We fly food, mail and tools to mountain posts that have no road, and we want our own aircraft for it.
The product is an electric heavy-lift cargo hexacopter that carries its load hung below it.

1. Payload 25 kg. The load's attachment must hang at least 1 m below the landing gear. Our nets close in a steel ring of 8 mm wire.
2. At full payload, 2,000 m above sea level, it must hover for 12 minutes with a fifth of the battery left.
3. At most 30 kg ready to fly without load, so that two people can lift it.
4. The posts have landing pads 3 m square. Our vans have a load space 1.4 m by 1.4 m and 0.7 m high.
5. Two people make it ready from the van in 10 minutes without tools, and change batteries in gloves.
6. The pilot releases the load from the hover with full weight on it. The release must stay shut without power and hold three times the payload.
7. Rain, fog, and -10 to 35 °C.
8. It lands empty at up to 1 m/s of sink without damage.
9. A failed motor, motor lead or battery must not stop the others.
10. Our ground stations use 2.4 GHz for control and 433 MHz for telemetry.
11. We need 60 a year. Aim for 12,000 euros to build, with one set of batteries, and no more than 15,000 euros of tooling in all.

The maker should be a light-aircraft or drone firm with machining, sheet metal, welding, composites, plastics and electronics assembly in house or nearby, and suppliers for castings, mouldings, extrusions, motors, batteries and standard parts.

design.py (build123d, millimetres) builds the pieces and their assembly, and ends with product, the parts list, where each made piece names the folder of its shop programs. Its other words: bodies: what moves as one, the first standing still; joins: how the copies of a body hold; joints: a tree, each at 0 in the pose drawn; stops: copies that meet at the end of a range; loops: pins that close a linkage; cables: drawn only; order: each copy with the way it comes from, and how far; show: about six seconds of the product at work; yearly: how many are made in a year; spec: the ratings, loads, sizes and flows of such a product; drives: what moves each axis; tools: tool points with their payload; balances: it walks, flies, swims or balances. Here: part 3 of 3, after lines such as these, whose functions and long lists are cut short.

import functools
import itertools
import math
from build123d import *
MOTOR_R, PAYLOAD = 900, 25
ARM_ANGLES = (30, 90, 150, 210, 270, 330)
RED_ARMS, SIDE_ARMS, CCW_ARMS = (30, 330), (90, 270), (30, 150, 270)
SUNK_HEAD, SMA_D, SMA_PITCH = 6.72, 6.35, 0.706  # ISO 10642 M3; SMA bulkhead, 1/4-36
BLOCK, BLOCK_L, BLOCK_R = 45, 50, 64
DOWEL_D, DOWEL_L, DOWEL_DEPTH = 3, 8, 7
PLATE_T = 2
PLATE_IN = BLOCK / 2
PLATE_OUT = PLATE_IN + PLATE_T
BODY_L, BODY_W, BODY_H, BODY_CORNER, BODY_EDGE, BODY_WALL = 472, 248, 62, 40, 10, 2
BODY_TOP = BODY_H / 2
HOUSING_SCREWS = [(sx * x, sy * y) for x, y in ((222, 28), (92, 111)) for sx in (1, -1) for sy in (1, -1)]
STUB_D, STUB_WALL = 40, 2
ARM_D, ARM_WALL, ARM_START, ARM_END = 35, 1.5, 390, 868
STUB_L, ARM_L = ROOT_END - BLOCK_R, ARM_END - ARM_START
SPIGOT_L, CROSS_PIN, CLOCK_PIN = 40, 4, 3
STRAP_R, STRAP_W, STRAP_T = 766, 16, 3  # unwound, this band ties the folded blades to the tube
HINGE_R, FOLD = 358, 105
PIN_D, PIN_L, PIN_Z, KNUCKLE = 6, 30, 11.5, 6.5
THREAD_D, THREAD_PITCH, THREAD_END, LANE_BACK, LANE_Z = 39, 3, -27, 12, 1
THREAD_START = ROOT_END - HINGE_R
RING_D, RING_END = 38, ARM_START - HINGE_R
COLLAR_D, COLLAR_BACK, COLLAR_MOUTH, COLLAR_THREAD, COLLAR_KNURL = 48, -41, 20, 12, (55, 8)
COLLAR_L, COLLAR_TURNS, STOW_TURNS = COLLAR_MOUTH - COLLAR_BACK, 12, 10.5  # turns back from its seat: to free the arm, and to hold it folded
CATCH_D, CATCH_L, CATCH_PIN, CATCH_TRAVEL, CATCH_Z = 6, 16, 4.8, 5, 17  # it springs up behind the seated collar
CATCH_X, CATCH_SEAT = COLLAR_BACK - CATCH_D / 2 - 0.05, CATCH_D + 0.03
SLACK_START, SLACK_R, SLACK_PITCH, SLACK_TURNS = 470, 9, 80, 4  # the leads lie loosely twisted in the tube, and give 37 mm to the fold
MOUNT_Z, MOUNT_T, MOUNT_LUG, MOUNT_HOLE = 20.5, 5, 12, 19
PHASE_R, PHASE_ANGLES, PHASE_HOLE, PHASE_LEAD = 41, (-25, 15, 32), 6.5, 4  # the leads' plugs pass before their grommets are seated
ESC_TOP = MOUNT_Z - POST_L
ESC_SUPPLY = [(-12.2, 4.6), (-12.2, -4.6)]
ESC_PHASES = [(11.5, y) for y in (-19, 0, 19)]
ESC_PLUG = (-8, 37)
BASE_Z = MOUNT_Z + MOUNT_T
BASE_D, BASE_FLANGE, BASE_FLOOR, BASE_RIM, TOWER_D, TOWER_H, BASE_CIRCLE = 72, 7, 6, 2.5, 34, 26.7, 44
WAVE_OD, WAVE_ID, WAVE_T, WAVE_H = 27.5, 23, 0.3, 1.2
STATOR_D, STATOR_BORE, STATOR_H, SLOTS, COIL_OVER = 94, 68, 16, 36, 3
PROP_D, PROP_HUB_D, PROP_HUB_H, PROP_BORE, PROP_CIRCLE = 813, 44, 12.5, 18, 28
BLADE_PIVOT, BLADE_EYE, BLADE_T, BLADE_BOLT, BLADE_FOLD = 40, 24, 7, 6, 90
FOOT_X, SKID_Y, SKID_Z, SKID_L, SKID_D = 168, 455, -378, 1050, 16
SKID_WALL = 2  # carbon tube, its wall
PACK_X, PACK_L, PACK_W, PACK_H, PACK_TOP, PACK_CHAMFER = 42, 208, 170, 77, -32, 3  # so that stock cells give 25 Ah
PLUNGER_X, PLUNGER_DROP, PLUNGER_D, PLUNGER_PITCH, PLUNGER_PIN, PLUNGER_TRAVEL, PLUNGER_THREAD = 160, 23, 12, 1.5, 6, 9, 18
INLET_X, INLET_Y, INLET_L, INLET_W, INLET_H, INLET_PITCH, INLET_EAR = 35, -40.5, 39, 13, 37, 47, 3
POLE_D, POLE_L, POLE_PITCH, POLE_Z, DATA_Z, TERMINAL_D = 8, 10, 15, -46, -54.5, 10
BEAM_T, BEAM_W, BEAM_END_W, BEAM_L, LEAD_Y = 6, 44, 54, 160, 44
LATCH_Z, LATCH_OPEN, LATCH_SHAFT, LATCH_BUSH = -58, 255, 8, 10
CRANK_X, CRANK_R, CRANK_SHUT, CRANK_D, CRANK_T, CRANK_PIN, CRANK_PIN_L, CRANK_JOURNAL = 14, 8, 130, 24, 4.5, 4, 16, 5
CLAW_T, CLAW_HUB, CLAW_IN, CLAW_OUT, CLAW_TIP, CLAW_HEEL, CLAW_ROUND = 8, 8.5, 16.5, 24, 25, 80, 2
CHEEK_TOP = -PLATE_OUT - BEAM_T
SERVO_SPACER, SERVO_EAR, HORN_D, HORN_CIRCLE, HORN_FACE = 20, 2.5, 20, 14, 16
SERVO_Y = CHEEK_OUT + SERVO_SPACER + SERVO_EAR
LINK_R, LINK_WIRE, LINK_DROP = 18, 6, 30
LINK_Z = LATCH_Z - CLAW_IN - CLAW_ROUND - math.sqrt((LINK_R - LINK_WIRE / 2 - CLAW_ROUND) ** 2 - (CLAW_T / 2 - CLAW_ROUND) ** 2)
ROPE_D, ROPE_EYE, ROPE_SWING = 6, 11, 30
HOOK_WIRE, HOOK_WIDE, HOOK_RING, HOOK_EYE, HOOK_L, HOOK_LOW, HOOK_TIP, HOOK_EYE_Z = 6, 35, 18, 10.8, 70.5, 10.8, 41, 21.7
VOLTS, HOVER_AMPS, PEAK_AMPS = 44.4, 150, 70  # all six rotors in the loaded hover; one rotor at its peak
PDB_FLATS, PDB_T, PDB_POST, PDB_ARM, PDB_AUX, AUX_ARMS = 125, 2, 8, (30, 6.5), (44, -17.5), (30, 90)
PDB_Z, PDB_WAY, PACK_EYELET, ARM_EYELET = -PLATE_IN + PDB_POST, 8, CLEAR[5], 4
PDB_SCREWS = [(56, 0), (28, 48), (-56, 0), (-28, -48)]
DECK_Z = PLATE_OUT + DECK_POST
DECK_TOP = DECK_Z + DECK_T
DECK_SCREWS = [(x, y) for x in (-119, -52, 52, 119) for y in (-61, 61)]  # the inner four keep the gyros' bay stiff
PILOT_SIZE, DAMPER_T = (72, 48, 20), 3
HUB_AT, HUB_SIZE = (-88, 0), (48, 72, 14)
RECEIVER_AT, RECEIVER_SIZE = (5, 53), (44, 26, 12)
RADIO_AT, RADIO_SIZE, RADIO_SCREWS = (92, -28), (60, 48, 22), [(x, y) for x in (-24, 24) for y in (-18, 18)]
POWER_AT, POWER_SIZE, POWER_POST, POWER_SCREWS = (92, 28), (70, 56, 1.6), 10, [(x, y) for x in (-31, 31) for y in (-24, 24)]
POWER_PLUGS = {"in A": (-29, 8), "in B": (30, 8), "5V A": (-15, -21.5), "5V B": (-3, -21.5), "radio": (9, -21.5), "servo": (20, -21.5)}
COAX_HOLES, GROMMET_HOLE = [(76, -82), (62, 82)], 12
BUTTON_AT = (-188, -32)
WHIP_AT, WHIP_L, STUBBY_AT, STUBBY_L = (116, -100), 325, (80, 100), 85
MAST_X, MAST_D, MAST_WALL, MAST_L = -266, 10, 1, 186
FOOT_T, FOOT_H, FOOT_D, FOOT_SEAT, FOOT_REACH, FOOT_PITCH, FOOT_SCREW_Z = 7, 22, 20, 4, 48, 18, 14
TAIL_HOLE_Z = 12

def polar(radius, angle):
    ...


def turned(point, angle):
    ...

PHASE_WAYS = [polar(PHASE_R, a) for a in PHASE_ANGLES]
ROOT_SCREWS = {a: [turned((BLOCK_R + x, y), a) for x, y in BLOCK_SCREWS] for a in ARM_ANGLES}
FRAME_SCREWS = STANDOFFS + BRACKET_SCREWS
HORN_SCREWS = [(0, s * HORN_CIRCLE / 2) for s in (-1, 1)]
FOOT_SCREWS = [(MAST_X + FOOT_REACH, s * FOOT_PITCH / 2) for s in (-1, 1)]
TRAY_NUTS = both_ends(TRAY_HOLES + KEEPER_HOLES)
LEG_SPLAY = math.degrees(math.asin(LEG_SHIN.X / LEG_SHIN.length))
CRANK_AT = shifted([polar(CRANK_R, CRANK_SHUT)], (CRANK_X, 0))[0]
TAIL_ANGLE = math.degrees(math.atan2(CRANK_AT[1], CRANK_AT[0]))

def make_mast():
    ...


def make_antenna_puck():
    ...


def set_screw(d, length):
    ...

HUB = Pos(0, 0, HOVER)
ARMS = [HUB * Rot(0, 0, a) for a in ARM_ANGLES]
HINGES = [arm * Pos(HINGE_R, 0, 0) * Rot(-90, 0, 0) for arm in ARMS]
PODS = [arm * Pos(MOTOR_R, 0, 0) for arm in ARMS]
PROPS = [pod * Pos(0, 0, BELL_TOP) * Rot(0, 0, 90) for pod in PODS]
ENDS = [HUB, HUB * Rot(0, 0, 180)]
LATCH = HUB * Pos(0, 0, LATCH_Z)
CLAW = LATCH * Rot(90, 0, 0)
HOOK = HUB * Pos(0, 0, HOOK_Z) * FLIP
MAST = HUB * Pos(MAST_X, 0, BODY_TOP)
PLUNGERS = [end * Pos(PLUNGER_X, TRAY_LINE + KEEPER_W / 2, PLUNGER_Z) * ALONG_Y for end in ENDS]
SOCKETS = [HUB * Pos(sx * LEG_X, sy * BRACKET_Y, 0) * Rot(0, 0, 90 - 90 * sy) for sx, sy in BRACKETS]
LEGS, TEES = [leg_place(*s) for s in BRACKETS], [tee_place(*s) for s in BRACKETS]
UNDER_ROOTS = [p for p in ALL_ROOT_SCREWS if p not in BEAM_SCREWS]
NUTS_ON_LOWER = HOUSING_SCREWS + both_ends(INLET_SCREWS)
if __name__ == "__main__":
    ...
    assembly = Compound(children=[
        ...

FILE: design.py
        MAST * Pos(0, 0, FOOT_SEAT) * Rot(0, -90, 0) * make_mast(),  # Mast-1
        MAST * Pos(-MAST_D / 2 - 5, 0, FOOT_SCREW_Z) * Rot(0, -90, 0) * set_screw(4, 5),  # Mast screw-1
        MAST * Pos(0, 0, FOOT_SEAT + MAST_L + 4) * make_antenna_puck(),  # Antenna puck-1
    ])


# ======== Product

def spot(place, x=0, y=0, z=0):
    return [round(v, 3) for v in (place * Pos(x, y, z)).position]


def way(place, x=0, y=0, z=0):
    return [round(v, 6) for v in ((place * Pos(x, y, z)).position - place.position).normalized()]


def nth(name, k, count=1):
    """The copies of a piece that belong to the k-th arm, leg or end."""
    return [f"{name}-{k * count + i + 1}" for i in range(count)]


def one(name, k):
    return f"{name}-{k + 1}"


def numbered(name):
    return (one(name, k) for k in itertools.count())


def either(k, angles, among, others, count=1):
    """The k-th arm's copies of a piece that comes in two kinds."""
    inside = ARM_ANGLES[k] in angles
    return nth(among if inside else others, sum((a in angles) == inside for a in ARM_ANGLES[:k]), count)


def put(names, direction=None, travel=60, **more):
    names = [names] if isinstance(names, str) else names
    return {"put": names, **({"from": direction, "travel": travel} if direction else {}), **more}


def group(name, *steps):
    return {"group": name, "steps": list(steps)}


def made(folder, material, finish, **more):
    return {"folder": folder, "material": material, "finish": finish, **more}


def bought(name, material, finish, grams, **more):
    return {"bought": name, "material": material, "finish": finish, "grams": grams, **more}


def thread(d, pitch, start, end, male=False):
    return {"male": male, "d": d, "pitch": pitch, "from": list(start), "to": list(end)}


def carbon_tube(d, wall, length, finish, how="cut and drilled"):
    return bought(f"rolled carbon fibre tube {d} x {d - 2 * wall:g} x {length}, {how}", "carbon fibre", finish, round(0.00155 * math.pi * (d - wall) * wall * length))


def dowel_named(d, length):
    return bought(f"hardened dowel pin {d} m6 x {length}, stainless, ISO 8734", "hardened stainless steel 420", "ground steel", round(0.0061 * d * d * length, 1))


def pin_named(d, length):
    return bought(f"slotted spring pin ISO 8752 {d} x {length}, stainless", "stainless spring steel 301", "stainless steel", round(0.0037 * d * d * length, 1))


ABOVE, BELOW = [0, 0, 1], [0, 0, -1]
AL6061, AL7075, AL5052 = "aluminium 6061-T6", "aluminium 7075-T6", "aluminium 5052-H32"
BLACK, GREY, PALE, RED, BRIGHT = "#1c1d20 paint", "#33363c paint", "#e2e5e8 paint", "#d3203f paint", "aluminium"
ANODISED, RED_ANODISED = "#1c1d20 anodised", "#d3203f anodised"
SERVO_NAME = "waterproof servo standard 65 g, 270 deg, 3.2 N m, 7.4 V, CAN with position report, with metal disc horn"
PLUNGER_NAME = f"index plunger M{PLUNGER_D}x{PLUNGER_PITCH}, pin {PLUNGER_PIN}, travel {PLUNGER_TRAVEL}, 6 to 18 N, no rest position"
CATCH_NAME = f"smooth spring plunger {CATCH_D} x {CATCH_L}, flat pin {CATCH_PIN}, travel {CATCH_TRAVEL}, 4 to 10 N, stainless"
CCW_NAME, CW_NAME = (f"folding carbon propeller 32 x 11 with friction hinges, {sense}" for sense in ("counter-clockwise", "clockwise"))
STRAP_NAME = f"hook-and-loop strap {STRAP_W} x 450"
MOTOR_NAME = "frameless brushless outrunner motor, stator 94 x 16, 36 slots, 42 magnets, 100 KV, 44.4 V, 40 A continuous, 70 A peak"
HOOK_NAME = "swivel snap hook 100 mm, eye 18, stainless, 150 kg"

pieces = {
    "Lower plate": made("lower_plate", AL6061, ANODISED),
    "Upper plate": made("upper_plate", AL6061, ANODISED),
    "Standoff": made("standoff", AL6061, ANODISED),
    "Root block": made("root_block", AL6061, ANODISED),
    "Upper housing": made("upper_housing", "PA12", GREY),
    "Lower housing": made("lower_housing", "PA12", GREY),
    "Root fairing": made("root_fairing", "PA12", GREY),
    "Cover gasket": made("cover_gasket", "foam", "black rubber"),
    "Top cover": made("top_cover", "PA12", PALE),
    "Hinge root": made("hinge_root", AL7075, ANODISED, threads=[thread(THREAD_D, THREAD_PITCH, (THREAD_START, 0, 0), (THREAD_END, 0, 0), True)]),
    "Hinge fork": made("hinge_fork", AL7075, BRIGHT),
    "Locking collar": made("locking_collar", AL7075, ANODISED, threads=[thread(THREAD_D, THREAD_PITCH, (0, 0, 0), (0, 0, COLLAR_THREAD))]),
    "Motor clamp": made("motor_clamp", AL6061, ANODISED),
    "Motor plate": made("motor_plate", AL7075, ANODISED),
    "Pod post": made("pod_post", AL6061, BRIGHT),
    "Pod shroud": made("pod_shroud", "PA12", PALE),
    "Red pod shroud": made("pod_shroud", "PA12", RED),
    "Pod bowl": made("pod_bowl", "PA12", GREY),
    "Red pod bowl": made("pod_bowl", "PA12", RED),
    "Speed controller": made("speed_controller", "FR4", "green plastic"),
    "Thermal pad": made("thermal_pad", "silicone", "grey rubber"),
    "Heat sink": made("heat_sink", AL6061, ANODISED),
    "Motor base": made("motor_base", AL6061, BRIGHT),
    "Inner spacer": made("inner_spacer", AL6061, BRIGHT),
    "Motor shaft": made("motor_shaft", "stainless steel 303", "stainless steel"),
    "Motor bell": made("motor_bell", AL6061, BRIGHT),
    "Red motor bell": made("motor_bell", AL6061, RED_ANODISED),
    "Shaft retainer": made("shaft_retainer", "stainless steel 303", "stainless steel"),
    "Rain cap": made("rain_cap", "PA12", BLACK),
    "Propeller disc": made("propeller_disc", AL7075, ANODISED),
    "Leg bracket": made("leg_bracket", AL6061, ANODISED),
    "Leg": made("leg", AL7075, BRIGHT),
    "Skid tee": made("skid_tee", "PA12", BLACK),
    "Battery tray": made("battery_tray", AL5052, ANODISED),
    "Plunger block": made("plunger_block", AL6061, ANODISED),
    "Load beam": made("load_beam", AL7075, ANODISED),
    "Latch cheek": made("latch_cheek", AL5052, ANODISED),
    "Latch claw": made("latch_claw", "stainless steel 420", "stainless steel"),
    "Latch shaft": made("latch_shaft", "stainless steel 303", "stainless steel"),
    "Latch crank": made("latch_crank", "stainless steel 303", "stainless steel"),
    "Distribution board": made("distribution_board", "FR4", "green plastic"),
    "Power board": made("power_board", "FR4", "green plastic"),
    "Avionics deck": made("avionics_deck", AL6061, ANODISED),
    "Damping pad": made("damping_pad", "foam", "grey rubber"),
    "Mast foot": made("mast_foot", AL6061, ANODISED),
    "Mast": made("mast", AL6061, BRIGHT),
    "Arm stub": carbon_tube(STUB_D, STUB_WALL, STUB_L, BLACK),
    "Arm tube": carbon_tube(ARM_D, ARM_WALL, ARM_L, BLACK),
    "Skid": carbon_tube(SKID_D, SKID_WALL, SKID_L, "#4a4e55 paint", "cut to length"),
    "Stator": bought(MOTOR_NAME, "electrical steel and copper", "copper", 340),
    "Magnet ring": bought(MOTOR_NAME, "steel and neodymium", "steel", 155),
    "Bearing outer ring": {"bought": "BEARING 6001"},
    "Bearing inner ring": {"bought": "BEARING 6001"},
    "Propeller CCW": bought(CCW_NAME, "aluminium", ANODISED, 60),
    "Propeller CW": bought(CW_NAME, "aluminium", ANODISED, 60),
    "Blade CCW": bought(CCW_NAME, "carbon fibre", BLACK, 55),
    "Blade CW": bought(CW_NAME, "carbon fibre", BLACK, 55),
    "Blade strap": bought(STRAP_NAME, "fabric", "black fabric", 4),
    "Pale blade strap": bought(STRAP_NAME, "fabric", "#d5d8dc fabric", 4),
    "Catch body": bought(CATCH_NAME, "stainless steel 303", "stainless steel", 2),
    "Catch pin": bought(CATCH_NAME, "stainless steel 303", "stainless steel", 1),
    "Battery pack": bought("lithium battery pack 12S5P of 21700 cells, 44.4 V 25 Ah, 250 A peak, with protection, fuse, thermistor and CAN", "lithium cells in a PC case", "#24272b plastic", 5500),
    "Battery socket": bought("anti-spark blind-mate battery socket, two shrouded 8 mm pins and four data pins floating 1.5 mm, M5 terminals, 250 A", "PA6-GF30 and brass", "black plastic", 60,
                             threads=[thread(5, 0.8, (0, s * POLE_PITCH / 2, PLATE_T + PDB_POST), (0, s * POLE_PITCH / 2, 0)) for s in (-1, 1)]),
    "Plunger body": bought(PLUNGER_NAME, "zinc steel", "zinc steel", 16, threads=[thread(PLUNGER_D, PLUNGER_PITCH, (0, 0, -1), (0, 0, -PLUNGER_THREAD), True)]),
    "Plunger pin": bought(PLUNGER_NAME, "steel pin with a PA6 knob", "black plastic", 16),
    "Servo case": bought(SERVO_NAME, "PA6-GF30", "black plastic", 62),
    "Servo horn": bought(SERVO_NAME, "aluminium", BRIGHT, 4, threads=[thread(3, 0.5, (x, y, HORN_FACE), (x, y, HORN_FACE - 3)) for x, y in HORN_SCREWS]),
    "Load ring": bought("welded round ring 6 x 30, stainless, 600 kg", "stainless steel 316", "stainless steel", 25),
    "Cargo rope": bought("braided UHMWPE rope 6 mm x 1.5 m with two spliced eyes, 30 kN", "polyethylene rope", "#f1efe6 plastic", 38),
    "Swivel eye": bought(HOOK_NAME, "stainless steel 304", "stainless steel", 12),
    "Snap hook": bought(HOOK_NAME, "stainless steel 304", "stainless steel", 37),
    "Flight controller": bought("flight controller 5 V 3 W with three inertial units, barometer and CAN", "aluminium case", "dark grey paint", 85),
    "Bus hub": bought("CAN bus hub 5 V, 16 buffered and terminated ports, six with a pulse line", "ABS case", "black plastic", 40),
    "Receiver": bought("diversity control receiver 2.4 GHz, 5 V", "ABS case", "black plastic", 15),
    "Radio": bought("telemetry radio 433 MHz, 7.4 V 6 W, with fan", "aluminium case", "dark grey paint", 75, threads=[thread(3, 0.5, (x, y, 0), (x, y, 6)) for x, y in RADIO_SCREWS]),
    "Whip aerial": bought("glass fibre whip aerial 433 MHz with a sprung foot, on an SMA bulkhead", "glass fibre", "#c9ccd0 plastic", 35, threads=[thread(SMA_D, SMA_PITCH, (0, 0, 8), (0, 0, 0), True)]),
    "Stub aerial": bought("rubber aerial 2.4 GHz on an SMA bulkhead", "ABS", "#c9ccd0 plastic", 10, threads=[thread(SMA_D, SMA_PITCH, (0, 0, 8), (0, 0, 0), True)]),
    "Aerial nut": bought("SMA bulkhead nut, 8 across flats", "brass", "brass", 0.5, threads=[thread(SMA_D, SMA_PITCH, (0, 0, 0), (0, 0, 2))]),
    "Antenna puck": bought("satellite receiver and compass puck 70 mm, 5 V, CAN", "ABS case", "#2a2d31 plastic", 50),
    "Arming button": bought("sealed momentary push button switch 7 mm, IP67, 5 V 1 A", "brass and PA6", "red plastic", 3, threads=[thread(7, 0.75, (0, 0, 4), (0, 0, -BODY_WALL), True)]),
    "Button nut": bought("panel nut M7 x 0.75, 10 across flats", "brass", "chrome", 0.7, threads=[thread(7, 0.75, (0, 0, 0), (0, 0, 2))]),
    "Skid plug": bought("tube end plug or cap, plug for tube dia. 16 x 1-2", "polyethylene", "black plastic", 1),
    "Hinge pin": dowel_named(PIN_D, PIN_L),
    "Root dowel": dowel_named(DOWEL_D, DOWEL_L),
    "Crank pin": dowel_named(CRANK_PIN, CRANK_PIN_L),
    "Claw bush": bought(f"wrapped composite bush {LATCH_SHAFT} x {LATCH_BUSH} x {CLAW_T}", "mild steel strip with sintered bronze and PTFE lining", "tin-plated steel", 1.7),
    "Shaft circlip": bought("shaft circlip DIN 471 8 x 0.8, groove 7.6 x 0.9, stainless", "stainless spring steel 301", "stainless steel", 0.2, flexible=True),
    "Wave washer": bought(f"wave spring washer for bearing 6001, {WAVE_OD} x {WAVE_ID} x {WAVE_T}, 50 N", "spring steel", "bright steel", 0.4, flexible=True),
    "Small clinch nut": {"bought": "CLINCH M3"},
    "Large clinch nut": {"bought": "CLINCH M4"},
    "Block pin": pin_named(CROSS_PIN, BLOCK),
    "Stub pin": pin_named(CROSS_PIN, STUB_D),
    "Tube pin": pin_named(CROSS_PIN, ARM_D),
    "Clamp pin": pin_named(CLOCK_PIN, 6),
    "Grommet": bought("rubber grommet for a 12 mm hole in 2 mm sheet, bore 8", "rubber EPDM", "black rubber", 0.8),
    "Phase grommet": bought("rubber sealing grommet for a 6.5 mm hole in 1.8 mm sheet, tight on a 4 mm lead", "rubber EPDM", "black rubber", 0.15),
    "Cable bush": bought("nylon sleeve bush 16 x 18 x 20", "PA6", "white plastic", 1.2),
    "Mast bush": bought("split nylon sleeve bush 6 x 8 x 4", "PA6", "white plastic", 0.1),
    "Cover insert": {"bought": "INSERT M3x6"},
    "Servo spacer": bought("aluminium round spacer M3 x 20, threaded, outside 6", "aluminium", BRIGHT, 1.2, threads=[thread(3, 0.5, (0, 0, 0), (0, 0, SERVO_SPACER))]),
    "Deck spacer": bought("aluminium round spacer M3 x 8, plain, outside 6", "aluminium", BRIGHT, 0.4),
    "Power board post": bought("aluminium round spacer M3 x 10, threaded, outside 6", "aluminium", BRIGHT, 0.6, threads=[thread(3, 0.5, (0, 0, 0), (0, 0, POWER_POST))]),
    "Insulating post": bought("nylon spacer sleeve M3 x 8", "PA6", "white plastic", 0.3),
    **{name: {"bought": size} for name, size in {
        "Frame screw": "ISO7380 M4x8", "Root screw": "ISO4762 M4x8", "Housing screw": "ISO7380 M3x8", "Cover screw": "ISO7380 M3x8", "Clamp screw": "ISO7380 M4x10", "Pinch screw": "ISO4762 M4x16",
        "Post screw": "ISO7380 M3x10", "Neck screw": "TAPPING 2.9x9.5", "Sink screw": "ISO7380 M3x10", "Motor screw": "ISO4762 M4x10", "Retainer screw": "ISO4762 M5x10",
        "Propeller screw": "ISO4762 M4x25", "Leg screw": "ISO4762 M4x20", "Tee screw": "ISO4762 M3x14", "Tee nut": "ISO10511 M3", "Tray screw": "ISO7380 M4x6",
        "Plunger screw": "ISO4762 M4x40", "Socket screw": "ISO7380 M3x8", "Beam screw": "ISO4762 M4x14", "Cheek screw": "ISO7380 M5x8", "Horn screw": "ISO10642 M3x8",
        "Servo screw": "ISO4762 M3x8", "Board screw": "ISO7380 M3x14", "Power board screw": "ISO7380 M3x5", "Deck screw": "ISO7380 M3x6", "Foot screw": "ISO4762 M4x18",
        "Spacer screw": "ISO10642 M3x8", "Mast screw": "ISO4026 M4x5", "Terminal screw": "ISO7380 M5x10"}.items()},
}

bodies, joins, joints, stops, drives, cables = {"frame": ["Lower plate-1"]}, [], [], [], [], []
root_steps, arm_steps, propeller_steps = [], [], []
UNLOCKED, STOWED, MAKING_ROOM = -360 * COLLAR_TURNS, -360 * STOW_TURNS, 75


def freed(n):
    """What is done to an arm before it folds."""
    return {f"catch {n}": CATCH_TRAVEL, f"lock {n}": UNLOCKED, f"blade {n}a": BLADE_FOLD, f"blade {n}b": BLADE_FOLD}

def lead(d, finish, *points):
    """points: body, frame, place, direction."""
    return {"d": d, "finish": f"{finish} rubber", "through": [[body, spot(place, *p), way(place, *along)] for body, place, p, along in points]}


def twisted(body, arm, start):
    """A lead's points along its slack; start is its angle about the arm, from +y toward +z."""
    steps = [(SLACK_START + SLACK_PITCH * k / 4, start + 90 * k) for k in range(4 * SLACK_TURNS + 1)]
    return [(body, arm, (x, *polar(SLACK_R, a)), (SLACK_PITCH / math.tau, *polar(SLACK_R, a + 90))) for x, a in steps]


# Supply rails
#   44.4 V (50.4 full), 150 A in the loaded hover, 420 A peak: two packs -> sockets -> M5 terminals -> distribution board
#   44.4 V, 70 A peak each, fused 80 A: distribution board -> two 8 mm2 leads in each arm -> speed controller -> three phase leads -> stator
#   44.4 V, two feeds fused 5 A each: distribution board -> power board, A for 5 V A alone, B for 5 V B and 7.4 V
#   5 V A and 5 V B, 3 A each, on XH plugs: power board -> flight controller -> bus hub, receiver and antenna puck
#   7.4 V, 5 A, on the larger VH plugs: power board -> radio with its fan, and latch servo (4 A stalled)
# Signals
#   flight controller <-> bus hub <-> six speed controllers, both packs, latch servo and antenna puck: each has a buffered CAN port of its own, so a crushed lead loses one unit only
#   flight controller -> bus hub -> each speed controller: a pulse line of its own, which it follows if its CAN falls silent
#   arming button -> bus hub: pressed on the ground, it allows arming; it is not read in flight
#   pilot's stop switch -> receiver or radio -> flight controller -> all speed controllers: they shut their gate drivers down, as they do without any signal
#   flight controller <-> receiver -> stub aerial; flight controller <-> radio -> whip aerial
PX, NX, NY, PZ, NZ = (1, 0, 0), (-1, 0, 0), (0, -1, 0), (0, 0, 1), (0, 0, -1)
HUB_PORT, HUB_FRONT, HUB_BACK = DECK_TOP + HUB_SIZE[2] / 2, HUB_AT[0] + HUB_SIZE[0] / 2 - 2, HUB_AT[0] - HUB_SIZE[0] / 2 + 2
PORT_Y = {30: 3.5, 90: 10.5, 150: 17.5, 210: -17.5, 270: -10.5, 330: -3.5}

for k, (angle, arm, hinge, pod) in enumerate(zip(ARM_ANGLES, ARMS, HINGES, PODS)):
    n = k + 1
    out, inward, across = way(arm, 1), way(arm, -1), way(arm, 0, 1)
    shroud_copy, bowl_copy, bell_copy = (either(k, RED_ARMS, "Red " + name.lower(), name)[0] for name in ("Pod shroud", "Pod bowl", "Motor bell"))
    propeller, blades = either(k, CCW_ARMS, "Propeller CCW", "Propeller CW")[0], either(k, CCW_ARMS, "Blade CCW", "Blade CW", 2)
    strap_copy = either(k, RED_ARMS, "Pale blade strap", "Blade strap")[0]
    outer, inner, limb = nth("Bearing outer ring", k, 2), nth("Bearing inner ring", k, 2), f"arm {n}"
    bodies.update({f"collar {n}": [one("Locking collar", k)], f"catch {n}": [one("Catch pin", k)]})
    bushes = nth("Cable bush", k, 2)
    bodies[limb] = [shroud_copy, bowl_copy, strap_copy, bushes[1], *outer, *[c for name, count in {
        "Hinge fork": 1, "Hinge pin": 1, "Arm tube": 1, "Tube pin": 1, "Motor clamp": 1, "Pinch screw": 2, "Clamp pin": 1, "Motor plate": 1, "Clamp screw": 4, "Pod post": 3,
        "Post screw": 3, "Phase grommet": 3, "Neck screw": 2, "Speed controller": 1, "Thermal pad": 1, "Heat sink": 1, "Sink screw": 3, "Motor base": 1, "Motor screw": 4, "Stator": 1, "Wave washer": 1}.items() for c in nth(name, k, count)]]
    bodies[f"rotor {n}"] = [bell_copy, propeller, *inner, *nth("Propeller screw", k, 4), *[one(name, k) for name in ("Inner spacer", "Motor shaft", "Magnet ring", "Shaft retainer", "Retainer screw", "Rain cap", "Propeller disc")]]
    joins += [[one(a, k), one(b, k), how] for a, b, how in (
        ("Arm stub", "Root block", "glue"), ("Hinge root", "Arm stub", "glue"), ("Arm tube", "Hinge fork", "glue"), ("Block pin", "Root block", "press"), ("Stub pin", "Hinge root", "press"),
        ("Tube pin", "Hinge fork", "press"), ("Hinge pin", "Hinge fork", "press"), ("Catch body", "Hinge root", "glue"), ("Clamp pin", "Motor clamp", "press"), ("Motor clamp", "Arm tube", "clamp"),
        ("Stator", "Motor base", "glue"))]
    joins += [[shroud_copy, one("Motor plate", k), "glue"], [one("Rain cap", k), bell_copy, "glue"]]  # the shroud is bedded in silicone
    joins += [[bush, one(half, k), "glue"] for bush, half in zip(bushes, ("Hinge root", "Hinge fork"))]
    joins += [[one("Magnet ring", k), bell_copy, "glue"], [one("Motor shaft", k), bell_copy, "press"], [outer[0], one("Motor base", k), "press"]]
    joins += [[strap_copy, one("Arm tube", k), "tie"], *[[pin, one("Root block", k), "press"] for pin in nth("Root dowel", k, 2)]]
    following = n % len(ARMS) + 1  # all arms fold the same way round, each over the place of the next
    joints += [
        {"name": f"catch {n}", "type": "slide", "on": "frame", "moves": f"catch {n}", "at": spot(hinge, CATCH_X, 0, CATCH_Z), "axis": way(hinge, 0, 0, -1), "range": [0, CATCH_TRAVEL]},
        {"name": f"lock {n}", "type": "screw", "on": "frame", "moves": f"collar {n}", "at": spot(hinge), "axis": out, "pitch": THREAD_PITCH, "range": [UNLOCKED, 0],
         "after": {f"catch {n}": CATCH_TRAVEL}, "holds_by": [one("Catch pin", k), one("Locking collar", k)]},
        {"name": f"fold {n}", "type": "hinge", "on": "frame", "moves": limb, "at": spot(hinge, 0, 0, PIN_Z), "axis": ABOVE, "range": [0, FOLD],
         "after": {**freed(n), **freed(following), f"fold {following}": MAKING_ROOM}, "holds_by": [one("Locking collar", k), one("Hinge fork", k)]},
        {"name": f"rotor {n}", "type": "hinge", "on": limb, "moves": f"rotor {n}", "at": spot(pod, 0, 0, BASE_Z), "axis": ABOVE if angle in CCW_ARMS else BELOW}]
    for letter, side, blade in zip("ab", (1, -1), blades):
        bodies[f"blade {n}{letter}"] = [blade]
        joints.append({"name": f"blade {n}{letter}", "type": "hinge", "on": f"rotor {n}", "moves": f"blade {n}{letter}", "at": spot(PROPS[k], side * BLADE_PIVOT, 0, PROP_HUB_H / 2), "axis": [0, 0, side],
                       "range": [-BLADE_FOLD, BLADE_FOLD], "holds_by": [blade, propeller]})
    stops += [{"joint": f"fold {n}", "at": end, "between": [one("Hinge fork", k), one("Hinge root", k)]} for end in (0, FOLD)]
    stops.append({"joint": f"lock {n}", "at": 0, "between": [one("Locking collar", k), one("Hinge fork", k)]})
    drives.append({"joint": f"rotor {n}", "by": [one("Stator", k), one("Magnet ring", k)], "rated": 3.8, "peak": 6.7, "speed": 3700 * 6})

    # Through the hinge, each lead keeps its place: beside the cross pins, then in the bushes.
    stub_pin, tube_pin = THREAD_START - SPIGOT_L / 2, RING_END + SPIGOT_L / 2

    def through_hinge(at_pins, in_bushes):
        return [("frame", hinge, (stub_pin, *at_pins), PX), ("frame", hinge, (CATCH_X, *in_bushes), PX), ("frame", hinge, (-22, *in_bushes), PX), (limb, hinge, (22, *in_bushes), PX),
                (limb, hinge, (tube_pin, *at_pins), PX)]

    for (x, y), colour, in_stub, in_tube in zip(ESC_SUPPLY, ("red", "black"), ((6, -5), (-6, 6)), (275, 175)):
        s = math.copysign(1, y)
        cables.append(lead(6, colour, ("frame", arm, (PDB_ARM[0], s * PDB_ARM[1], PDB_Z + PDB_T), PZ), ("frame", arm, (51, s * PDB_ARM[1], 7.5), PX), ("frame", arm, (100, s * 4.5, 7.5), PX),
                           ("frame", arm, (170, *in_stub), PX), *through_hinge((s * 5.6, -6), (s * 3.3, -8.5)), (limb, arm, (SLACK_START - 30, *polar(SLACK_R, in_tube)), PX),
                           *twisted(limb, arm, 90 - 120 * s), (limb, pod, (-35, y, 2), PX), (limb, pod, (x, y, ESC_TOP), NZ)))
    y = PORT_Y[angle]
    cables.append(lead(3, "grey", ("frame", HUB, (HUB_FRONT, y, HUB_PORT), PX), ("frame", HUB, (-46, y, DECK_Z - 3), (0.5, 0, -1)), ("frame", HUB, (-30, 0.9 * y, 16), (1, 0, -0.5)),
                       ("frame", arm, (70, 0, 13.5), PX), ("frame", arm, (100, 0, 13.5), PX), *through_hinge((-4.5, 0.5), (0, -4)),
                       *twisted(limb, arm, 90), (limb, pod, (-30, 0, 9), PX), (limb, pod, (-10, 18, 7), (0.2, 1, -0.2)), (limb, pod, (*ESC_PLUG, ESC_TOP + 4), NZ)))
    for pad, hole, colour in zip(ESC_PHASES, PHASE_WAYS, ("yellow", "blue", "black")):
        cables.append(lead(PHASE_LEAD, colour, (limb, pod, (*pad, ESC_TOP), PZ), (limb, pod, (*hole, MOUNT_Z - 3), PZ), (limb, pod, (*hole, BASE_Z + BASE_FLANGE - COIL_OVER), PZ)))

    fairing = [put(one("Root fairing", SIDE_ARMS.index(angle)), inward, 230)] if angle in SIDE_ARMS else []
    root_steps += [
        group(f"fork {n}", put(one("Hinge fork", k)), put(bushes[1], inward)),
        group(f"root {n}", put(one("Hinge root", k)), put(bushes[0], out), put(f"@fork {n}", out), put(one("Hinge pin", k), ABOVE), put(one("Locking collar", k), inward, 150),
              put([one("Catch body", k), one("Catch pin", k)], across), put(one("Arm stub", k), inward), put(one("Stub pin", k), across), *fairing,
              put(one("Root block", k), inward), put(one("Block pin", k), across), put(nth("Root dowel", k, 2), BELOW)),
        put(f"@root {n}", ABOVE), put([one("Root screw", UNDER_ROOTS.index(p)) for p in ROOT_SCREWS[angle] if p in UNDER_ROOTS], BELOW)]
    arm_steps += [
        group(f"bell {n}", put(bell_copy), put(one("Motor shaft", k), ABOVE), put(one("Magnet ring", k), BELOW)),
        group(f"motor {n}", put(one("Motor base", k)), put([outer[0], inner[0]], BELOW), put(one("Inner spacer", k), BELOW), put([outer[1], inner[1]], BELOW),
              put(one("Stator", k), ABOVE), put(f"@bell {n}", ABOVE), put(one("Shaft retainer", k), BELOW), put(one("Retainer screw", k), BELOW), put(one("Rain cap", k), ABOVE)),
        # The controller is plugged in while the pod is still open; the bowl then passes over it.
        group(f"arm {n}", put(one("Arm tube", k)), put(one("Motor clamp", k), out), put(one("Clamp pin", k), ABOVE),
              put(nth("Pinch screw", k, 2), BELOW), put(shroud_copy, ABOVE), put(nth("Phase grommet", k, 3), ABOVE), put(one("Motor plate", k), ABOVE),
              put(nth("Clamp screw", k, 4), ABOVE), put(nth("Pod post", k, 3), BELOW), put(nth("Post screw", k, 3), ABOVE), put(one("Wave washer", k), ABOVE), put(f"@motor {n}", ABOVE), put(nth("Motor screw", k, 4), BELOW),
              put(one("Speed controller", k), BELOW), put(bowl_copy, BELOW), put(nth("Neck screw", k, 2), BELOW), put(one("Thermal pad", k), BELOW), put(one("Heat sink", k), BELOW),
              put(nth("Sink screw", k, 3), BELOW), put(strap_copy, in_place="wound")),
        put(f"@arm {n}", out), put(one("Tube pin", k), across)]
    propeller_steps.append(put([propeller, *blades], ABOVE))

bodies.update({
    "claw": ["Latch claw-1", "Claw bush-1"], "crank": ["Latch crank-1", "Crank pin-1", "Servo horn-1", *nth("Horn screw", 0, 2)],
    "ring": ["Load ring-1"], "rope": ["Cargo rope-1"], "eye": ["Swivel eye-1"], "hook": ["Snap hook-1"]})
joints += [
    {"name": "latch", "type": "hinge", "on": "frame", "moves": "crank", "at": spot(LATCH, CRANK_X), "axis": [0, 1, 0], "range": [0, LATCH_OPEN]},
    {"name": "claw", "type": "hinge", "on": "frame", "moves": "claw", "at": spot(LATCH), "axis": [0, 1, 0]},
    {"name": "release", "type": "slide", "on": "frame", "moves": "ring", "at": spot(HUB, 0, 0, LINK_Z), "axis": BELOW, "range": [0, LINK_DROP], "after": {"latch": LATCH_OPEN}, "comes_out": True},
    {"name": "swing", "type": "ball", "on": "ring", "moves": "rope", "at": spot(HUB, 0, 0, LINK_Z - LINK_R + LINK_WIRE / 2), "axis": ABOVE, "range": [-ROPE_SWING, ROPE_SWING], "slack": True},
    {"name": "dangle", "type": "ball", "on": "rope", "moves": "eye", "at": spot(HOOK, 0, 0, -HOOK_EYE_Z - HOOK_RING / 2), "axis": ABOVE, "slack": True},
    {"name": "swivel", "type": "hinge", "on": "eye", "moves": "hook", "at": spot(HOOK), "axis": ABOVE}]
loops = [{"between": ["claw", "crank"], "type": "slot", "at": spot(CLAW, *CRANK_AT), "axis": [0, 1, 0], "along": way(CLAW, *CRANK_AT)}]
stops += [{"joint": "latch", "at": end, "between": ["Crank pin-1", "Latch cheek-1"]} for end in (0, LATCH_OPEN)]
drives.append({"joint": "latch", "by": ["Servo case-1", "Servo horn-1"], "rated": 1.1, "peak": 3.2, "speed": 460})
for k, (end, name) in enumerate(zip(ENDS, ("front", "rear"))):
    bodies.update({f"{name} plunger": [one("Plunger pin", k)], f"{name} pack": [one("Battery pack", k)]})
    joints += [
        {"name": f"{name} plunger", "type": "slide", "on": "frame", "moves": f"{name} plunger", "at": spot(PLUNGERS[k]), "axis": way(end, 0, 1), "range": [0, PLUNGER_TRAVEL]},
        {"name": f"{name} pack", "type": "slide", "on": "frame", "moves": f"{name} pack", "at": spot(end, PACK_X, 0, POLE_Z), "axis": way(end, 1), "range": [0, PACK_L], "after": {f"{name} plunger": PLUNGER_TRAVEL}, "comes_out": True}]
    side = 2 * k - 1
    cables.append(lead(3, "grey", ("frame", end, (INLET_X - INLET_W / 2, -LEAD_Y, POLE_Z + 4), NX), ("frame", end, (1.8, -LEAD_Y, CHEEK_TOP), PZ), ("frame", end, (1.8, -LEAD_Y, 2), PZ),
                       ("frame", HUB, (-22, side * 30, 18), (-1, -0.4 * side, 0.2)), ("frame", HUB, (-46, side * 22, DECK_Z - 1), (-0.5, 0, 1)), ("frame", HUB, (HUB_FRONT, side * 24.5, HUB_PORT), NX)))
joins += [[one("Root fairing", i), one("Arm stub", ARM_ANGLES.index(a)), "glue"] for i, a in enumerate(SIDE_ARMS)]
joins += [[one("Leg", k), one(name, k), "clamp"] for k in range(4) for name in ("Leg bracket", "Skid tee")]
joins += [[one("Skid", k // 2), one("Skid tee", k), "clamp"] for k in range(4)]
joins += [[one("Skid plug", k), one("Skid", k // 2), "press"] for k in range(4)]
joins += [[copy, "Upper housing-1", "press"] for copy in nth("Cover insert", 0, 6)]  # knurled, and melted in with a hot tip
joins += [["Claw bush-1", "Latch claw-1", "press"], ["Crank pin-1", "Latch crank-1", "press"], ["Shaft circlip-1", "Latch shaft-1", "snap"], ["Antenna puck-1", "Mast-1", "glue"], ["Mast bush-1", "Mast foot-1", "glue"]]
joins += [["Flight controller-1", "Damping pad-1", "glue"], *[[copy, "Avionics deck-1", "glue"] for copy in ("Damping pad-1", "Bus hub-1", "Receiver-1")]]  # double-sided tape that peels off

small_nuts, large_nuts = numbered("Small clinch nut"), numbered("Large clinch nut")
on_lower = [next(small_nuts) for _ in NUTS_ON_LOWER] + [next(large_nuts) for _ in TRAY_NUTS]
under_lower = [next(small_nuts) for _ in PDB_SCREWS]
under_upper = [next(small_nuts) for _ in HOUSING_SCREWS + DECK_SCREWS] + [next(large_nuts) for _ in FOOT_SCREWS]
joins += [[copy, "Lower plate-1", "press"] for copy in on_lower + under_lower] + [[copy, "Upper plate-1", "press"] for copy in under_upper]


def on_frame(d, finish, *points):
    return lead(d, finish, *[("frame", HUB, p, along) for p, along in points])


PILOT_PORT, PILOT_END = DECK_TOP + DAMPER_T + PILOT_SIZE[2] / 2, PILOT_SIZE[0] / 2 - 2
RADIO_PORT, POWER_TOP = DECK_TOP + RADIO_SIZE[2] / 2, DECK_TOP + POWER_POST + POWER_SIZE[2]
plug = {name: (POWER_AT[0] + x, POWER_AT[1] + y, POWER_TOP + 5) for name, (x, y) in POWER_PLUGS.items()}
FEED_WAYS = [[((47, 14, DECK_Z), PZ), ((54, 30, 60), (0.5, 0.5, 0.4))], [((34, 34, 18), (1, -1, 0.6)), ((47, 23, DECK_Z), PZ), ((72, 24, 71), PX), ((106, 32, 68), (1, 0.3, -0.3))]]
cables += [
    *[on_frame(2.5, colour, ((*turned((PDB_AUX[0] + s * 2.5, PDB_AUX[1]), angle), PDB_Z + PDB_T + 5), PZ), *[((x, y + s * 1.4, z), along) for (x, y, z), along in between],
               ((plug[inlet][0], plug[inlet][1] + s * 2.5, plug[inlet][2]), NZ))
      for angle, between, inlet in zip(AUX_ARMS, FEED_WAYS, ("in A", "in B")) for s, colour in ((1, "red"), (-1, "black"))],
    on_frame(3, "red", (plug["5V A"], PZ), ((64, 9, 62), NX), ((PILOT_END, 14, PILOT_PORT), NX)),
    on_frame(3, "red", (plug["5V B"], PZ), ((70, 3, 67), NX), ((PILOT_END, 7, PILOT_PORT), NX)),
    on_frame(3, "red", (plug["radio"], PZ), ((116, 0, 64), PX), ((135, -10, 54), (0, -0.6, -1)), ((RADIO_AT[0] + RADIO_SIZE[0] / 2 - 2, RADIO_AT[1] + 7, RADIO_PORT), NX)),
    on_frame(3, "grey", ((RADIO_AT[0] - RADIO_SIZE[0] / 2 + 2, RADIO_AT[1] + 7, RADIO_PORT), NX), ((PILOT_END, -14, PILOT_PORT), NX)),
    on_frame(3, "grey", ((-PILOT_END, 0, PILOT_PORT), NX), ((-60, 0, 60), NX), ((-118, 3.5, 60), NX), ((HUB_BACK, 3.5, HUB_PORT), PX)),
    *[on_frame(2, colour, ((RECEIVER_AT[0] - RECEIVER_SIZE[0] / 2 + 2, RECEIVER_AT[1] + s, DECK_TOP + 6), NX), ((-52 - s, 36, 48), NY), ((-PILOT_END, 14 - s, PILOT_PORT), PX))
      for s, colour in ((1.1, "red"), (-1.1, "black"))],
    on_frame(3, "black", ((RECEIVER_AT[0] + RECEIVER_SIZE[0] / 2 - 2, RECEIVER_AT[1], DECK_TOP + 6), PX), ((50, 68, 42), (0.6, 1, 0)), ((*COAX_HOLES[1], PLATE_IN + 3), NZ), ((*STUBBY_AT, 8 - PLATE_OUT), NZ)),
    on_frame(3, "black", ((RADIO_AT[0] - RADIO_SIZE[0] / 2 + 2, RADIO_AT[1] - 7, RADIO_PORT), NX), ((50, -52, 45), NY), ((62, -72, 42), (1, -0.8, -0.4)), ((*COAX_HOLES[0], PLATE_IN + 1), (0.3, -0.3, -1)),
             ((100, -98, 8), (1, -0.3, -0.4)), ((*WHIP_AT, 8 - PLATE_OUT), NZ)),
    on_frame(3, "grey", ((-PILOT_END, -7, PILOT_PORT), NX), ((-60, -8, 60), NX), ((-118, -10.5, 60), NX), ((HUB_BACK, -10.5, HUB_PORT), PX)),
    on_frame(3, "orange", (plug["servo"], PZ), ((90, 12, 71), NX), ((51, 8, 45), NZ), ((40, 18, 20), (-0.7, 0.5, -1)), ((14, 32, 14), (-1, 0.6, -0.2)), ((1.8, LEAD_Y, 0), NZ), ((1.8, LEAD_Y, CHEEK_TOP), NZ),
             ((20, 50, -42), PX), ((35, 52, -52), NZ), ((CRANK_X + 10.1, SERVO_Y + 23, LATCH_Z - 4), NX)),
    on_frame(2, "grey", ((HUB_BACK, 10.5, HUB_PORT), NX), ((-116, 16, 56), PX), ((-62, 24, 56), PX), ((-50, 25, DECK_Z), NZ), ((-26, 36, 19), (1, 0.5, -0.1)), ((0, LEAD_Y + 2.6, 2), NZ),
             ((0, LEAD_Y + 2.6, CHEEK_TOP), NZ), ((20, 54, -42), PX), ((35, 55, -52), NZ), ((CRANK_X + 10.1, SERVO_Y + 25.5, LATCH_Z - 4), NX)),
    *[on_frame(2, "black", ((MAST_X, s, BODY_TOP + FOOT_SEAT + MAST_L + 2), NZ), ((MAST_X, s, BODY_TOP - 3), NZ), ((MAST_X + 20, s, TAIL_HOLE_Z), PX), ((-170, s, TAIL_HOLE_Z), PX),
               ((-142, -3.5 + s, 27), (1, 0, 1)), ((HUB_BACK, -3.5 + s, HUB_PORT), PX)) for s in (1.1, -1.1)],
    *[on_frame(2, colour, ((BUTTON_AT[0] + s * 2, BUTTON_AT[1], BODY_TOP - 19), NZ), ((-168, -26 + s, 1), PX), ((-142, -17.5 + s, 27), (1, 0, 1)), ((HUB_BACK, -17.5 + s, HUB_PORT), PX)) for s, colour in ((1, "red"), (-1, "black"))],
]

frame_screws, root_screws = len(FRAME_SCREWS), len(UNDER_ROOTS)
order = [
    put("Lower plate-1"), put(on_lower, ABOVE), put(under_lower, BELOW), put(nth("Grommet", 0, 2), ABOVE),
    put(["Whip aerial-1", "Stub aerial-1"], BELOW), put(nth("Aerial nut", 0, 2), ABOVE),
    *root_steps,
    put(nth("Battery socket", 0, 2), BELOW), put(nth("Socket screw", 0, 4), BELOW),
    put(nth("Insulating post", 0, 4), ABOVE), put("Distribution board-1", ABOVE), put(nth("Board screw", 0, 4) + nth("Terminal screw", 0, 4), ABOVE),
    *[group(f"leg {k + 1}", put(one("Leg bracket", k)), put(one("Leg", k), way(LEGS[k], 1)), put(nth("Leg screw", k, 2), way(SOCKETS[k], 1))) for k in range(4)],
    *[put(f"@leg {k + 1}", ABOVE) for k in range(4)], put(nth("Standoff", 0, 8), ABOVE), put(nth("Frame screw", 0, frame_screws), BELOW),
    group("lid", put("Upper plate-1"), put(under_upper, BELOW), put(nth("Grommet", 1, 2), ABOVE)),
    put("@lid", ABOVE), put(nth("Frame screw", 1, frame_screws) + [one("Root screw", root_screws + i) for i in range(24)], ABOVE),
    group("crank", put("Latch crank-1"), put("Crank pin-1", [0, -1, 0])),
    group("servo", put(["Servo case-1", "Servo horn-1"]), put("@crank", [0, -1, 0]), put(nth("Horn screw", 0, 2), [0, -1, 0])),
    group("claw", put("Latch claw-1"), put("Claw bush-1", [0, 1, 0]),
          put("Load ring-1", way(Rot(0, -2 * TAIL_ANGLE, 0), 0, 0, -1), turn={"at": spot(LATCH), "axis": [0, 1, 0], "angle": round(-2 * TAIL_ANGLE, 1)})),
    group("latch", put("Load beam-1"), put("Latch cheek-1", BELOW), put(nth("Cheek screw", 0, 2), BELOW), put(nth("Servo spacer", 0, 4), [0, 1, 0]), put(nth("Spacer screw", 0, 4), [0, -1, 0]),
          put("Latch cheek-2", BELOW), put(nth("Cheek screw", 1, 2), BELOW), put("@claw", BELOW), put("Latch shaft-1", [0, 1, 0]), put("Shaft circlip-1", [0, -1, 0]),
          put("@servo", [0, 1, 0]), put(nth("Servo screw", 0, 4), [0, 1, 0])),
    put("@latch", BELOW, 100), put(nth("Beam screw", 0, 4), BELOW),
    put("Lower housing-1", BELOW, 420), put(nth("Housing screw", 0, 8), BELOW),
    group("housing", put("Upper housing-1"), put(nth("Cover insert", 0, 6), ABOVE), put("Arming button-1", BELOW), put("Button nut-1", ABOVE)), put("@housing", ABOVE, 120), put(nth("Housing screw", 1, 8), ABOVE),
    put("Grommet-5", [-1, 0, 0], 20),
    put(nth("Battery tray", 0, 2), BELOW, 120), put(nth("Tray screw", 0, 8), BELOW), put(nth("Plunger block", 0, 2), BELOW), put(nth("Plunger screw", 0, 4), BELOW),
    *[put(one("Skid tee", k), way(TEES[k] * Rot(0, -LEG_SPLAY, 0), 0, 0, -1)) for k in range(4)], put(nth("Skid", 0, 2), [1, 0, 0], 760),
    *[step for k in range(4) for step in (put(nth("Tee nut", k, 2), way(TEES[k], 0, 1)), put(nth("Tee screw", k, 2), way(TEES[k], 0, -1)))],
    put(["Skid plug-1", "Skid plug-4"], [1, 0, 0]), put(["Skid plug-2", "Skid plug-3"], [-1, 0, 0]),
    *arm_steps,  # the outer arms go onto their forks once the frame is closed, and their leads are drawn through and plugged in
    group("deck", put("Avionics deck-1"), put(["Radio-1", "Damping pad-1", "Bus hub-1", "Receiver-1", *nth("Power board post", 0, 4)], ABOVE), put(nth("Deck screw", 0, 8), BELOW),
          put(["Flight controller-1", "Power board-1"], ABOVE), put(nth("Power board screw", 0, 4), ABOVE)),
    put(nth("Deck spacer", 0, 8), ABOVE), put("@deck", ABOVE), put(nth("Board screw", 1, 4) + nth("Board screw", 2, 4), ABOVE),
    put("Mast foot-1", ABOVE), put(nth("Foot screw", 0, 2), ABOVE), put("Mast bush-1", ABOVE), put("Mast-1", ABOVE), put("Mast screw-1", [-1, 0, 0]), put("Antenna puck-1", ABOVE),
    put("Cover gasket-1", ABOVE), put("Top cover-1", ABOVE, 100), put(nth("Cover screw", 0, 6), ABOVE),
    *propeller_steps, put(nth("Propeller disc", 0, 6), ABOVE), put(nth("Propeller screw", 0, 24), ABOVE),
    *[step for k, end in enumerate(ENDS) for step in (put(one("Battery pack", k), way(end, 1), PACK_L + 20), put([one("Plunger body", k), one("Plunger pin", k)], way(end, 0, 1), 30))],
    put(["Swivel eye-1", "Snap hook-1"], [1, 0, 0]), put("Cargo rope-1", in_place="tied"),  # its eyes are spliced round ring and hook on the bench, and the latch shuts on the ring
]


def each_arm(joint, value):
    return {f"{joint} {k + 1}": value for k in range(len(ARMS))}


def rotors(turns):
    return each_arm("rotor", 360 * turns)


product = {
    "name": "Six-arm cargo multirotor",
    "yearly": 60,
    "pieces": pieces, "bodies": bodies, "joins": joins, "joints": joints, "stops": stops, "loops": loops, "drives": drives, "cables": cables, "order": order,
    "balances": True,
    "tools": [{"on": "Snap hook-1", "at": spot(HOOK, 0, 0, HOOK_L - 2 * HOOK_WIRE), "payload_kg": PAYLOAD}],
    "show": [
        {"move": {**rotors(4), "swing.tilt": 8}, "seconds": 1, "steady": True},
        {"move": {**rotors(8), "swing.tilt": -6, "swivel": 180}, "seconds": 1, "steady": True},
        {"move": {**rotors(10), "swing.tilt": 0}, "seconds": 0.5, "steady": True},
        {"move": {**rotors(12.5), "latch": LATCH_OPEN}, "seconds": 0.65, "steady": True},
        {"move": {**rotors(14), "release": LINK_DROP}, "seconds": 0.4, "steady": True},
        {"move": {**rotors(15), **each_arm("catch", CATCH_TRAVEL)}, "seconds": 0.5},
        {"move": {joint: value for k in range(len(ARMS)) for joint, value in freed(k + 1).items()}, "seconds": 0.9},
        {"move": each_arm("fold", FOLD), "seconds": 1.3},
        {"move": each_arm("lock", STOWED), "seconds": 0.4}],
    "spec": {"grams": 25000, "volts": VOLTS, "watts": 6600, "loads": [{"on": "Snap hook-1", "newtons": round(PAYLOAD * 9.81), "way": BELOW}]},
}
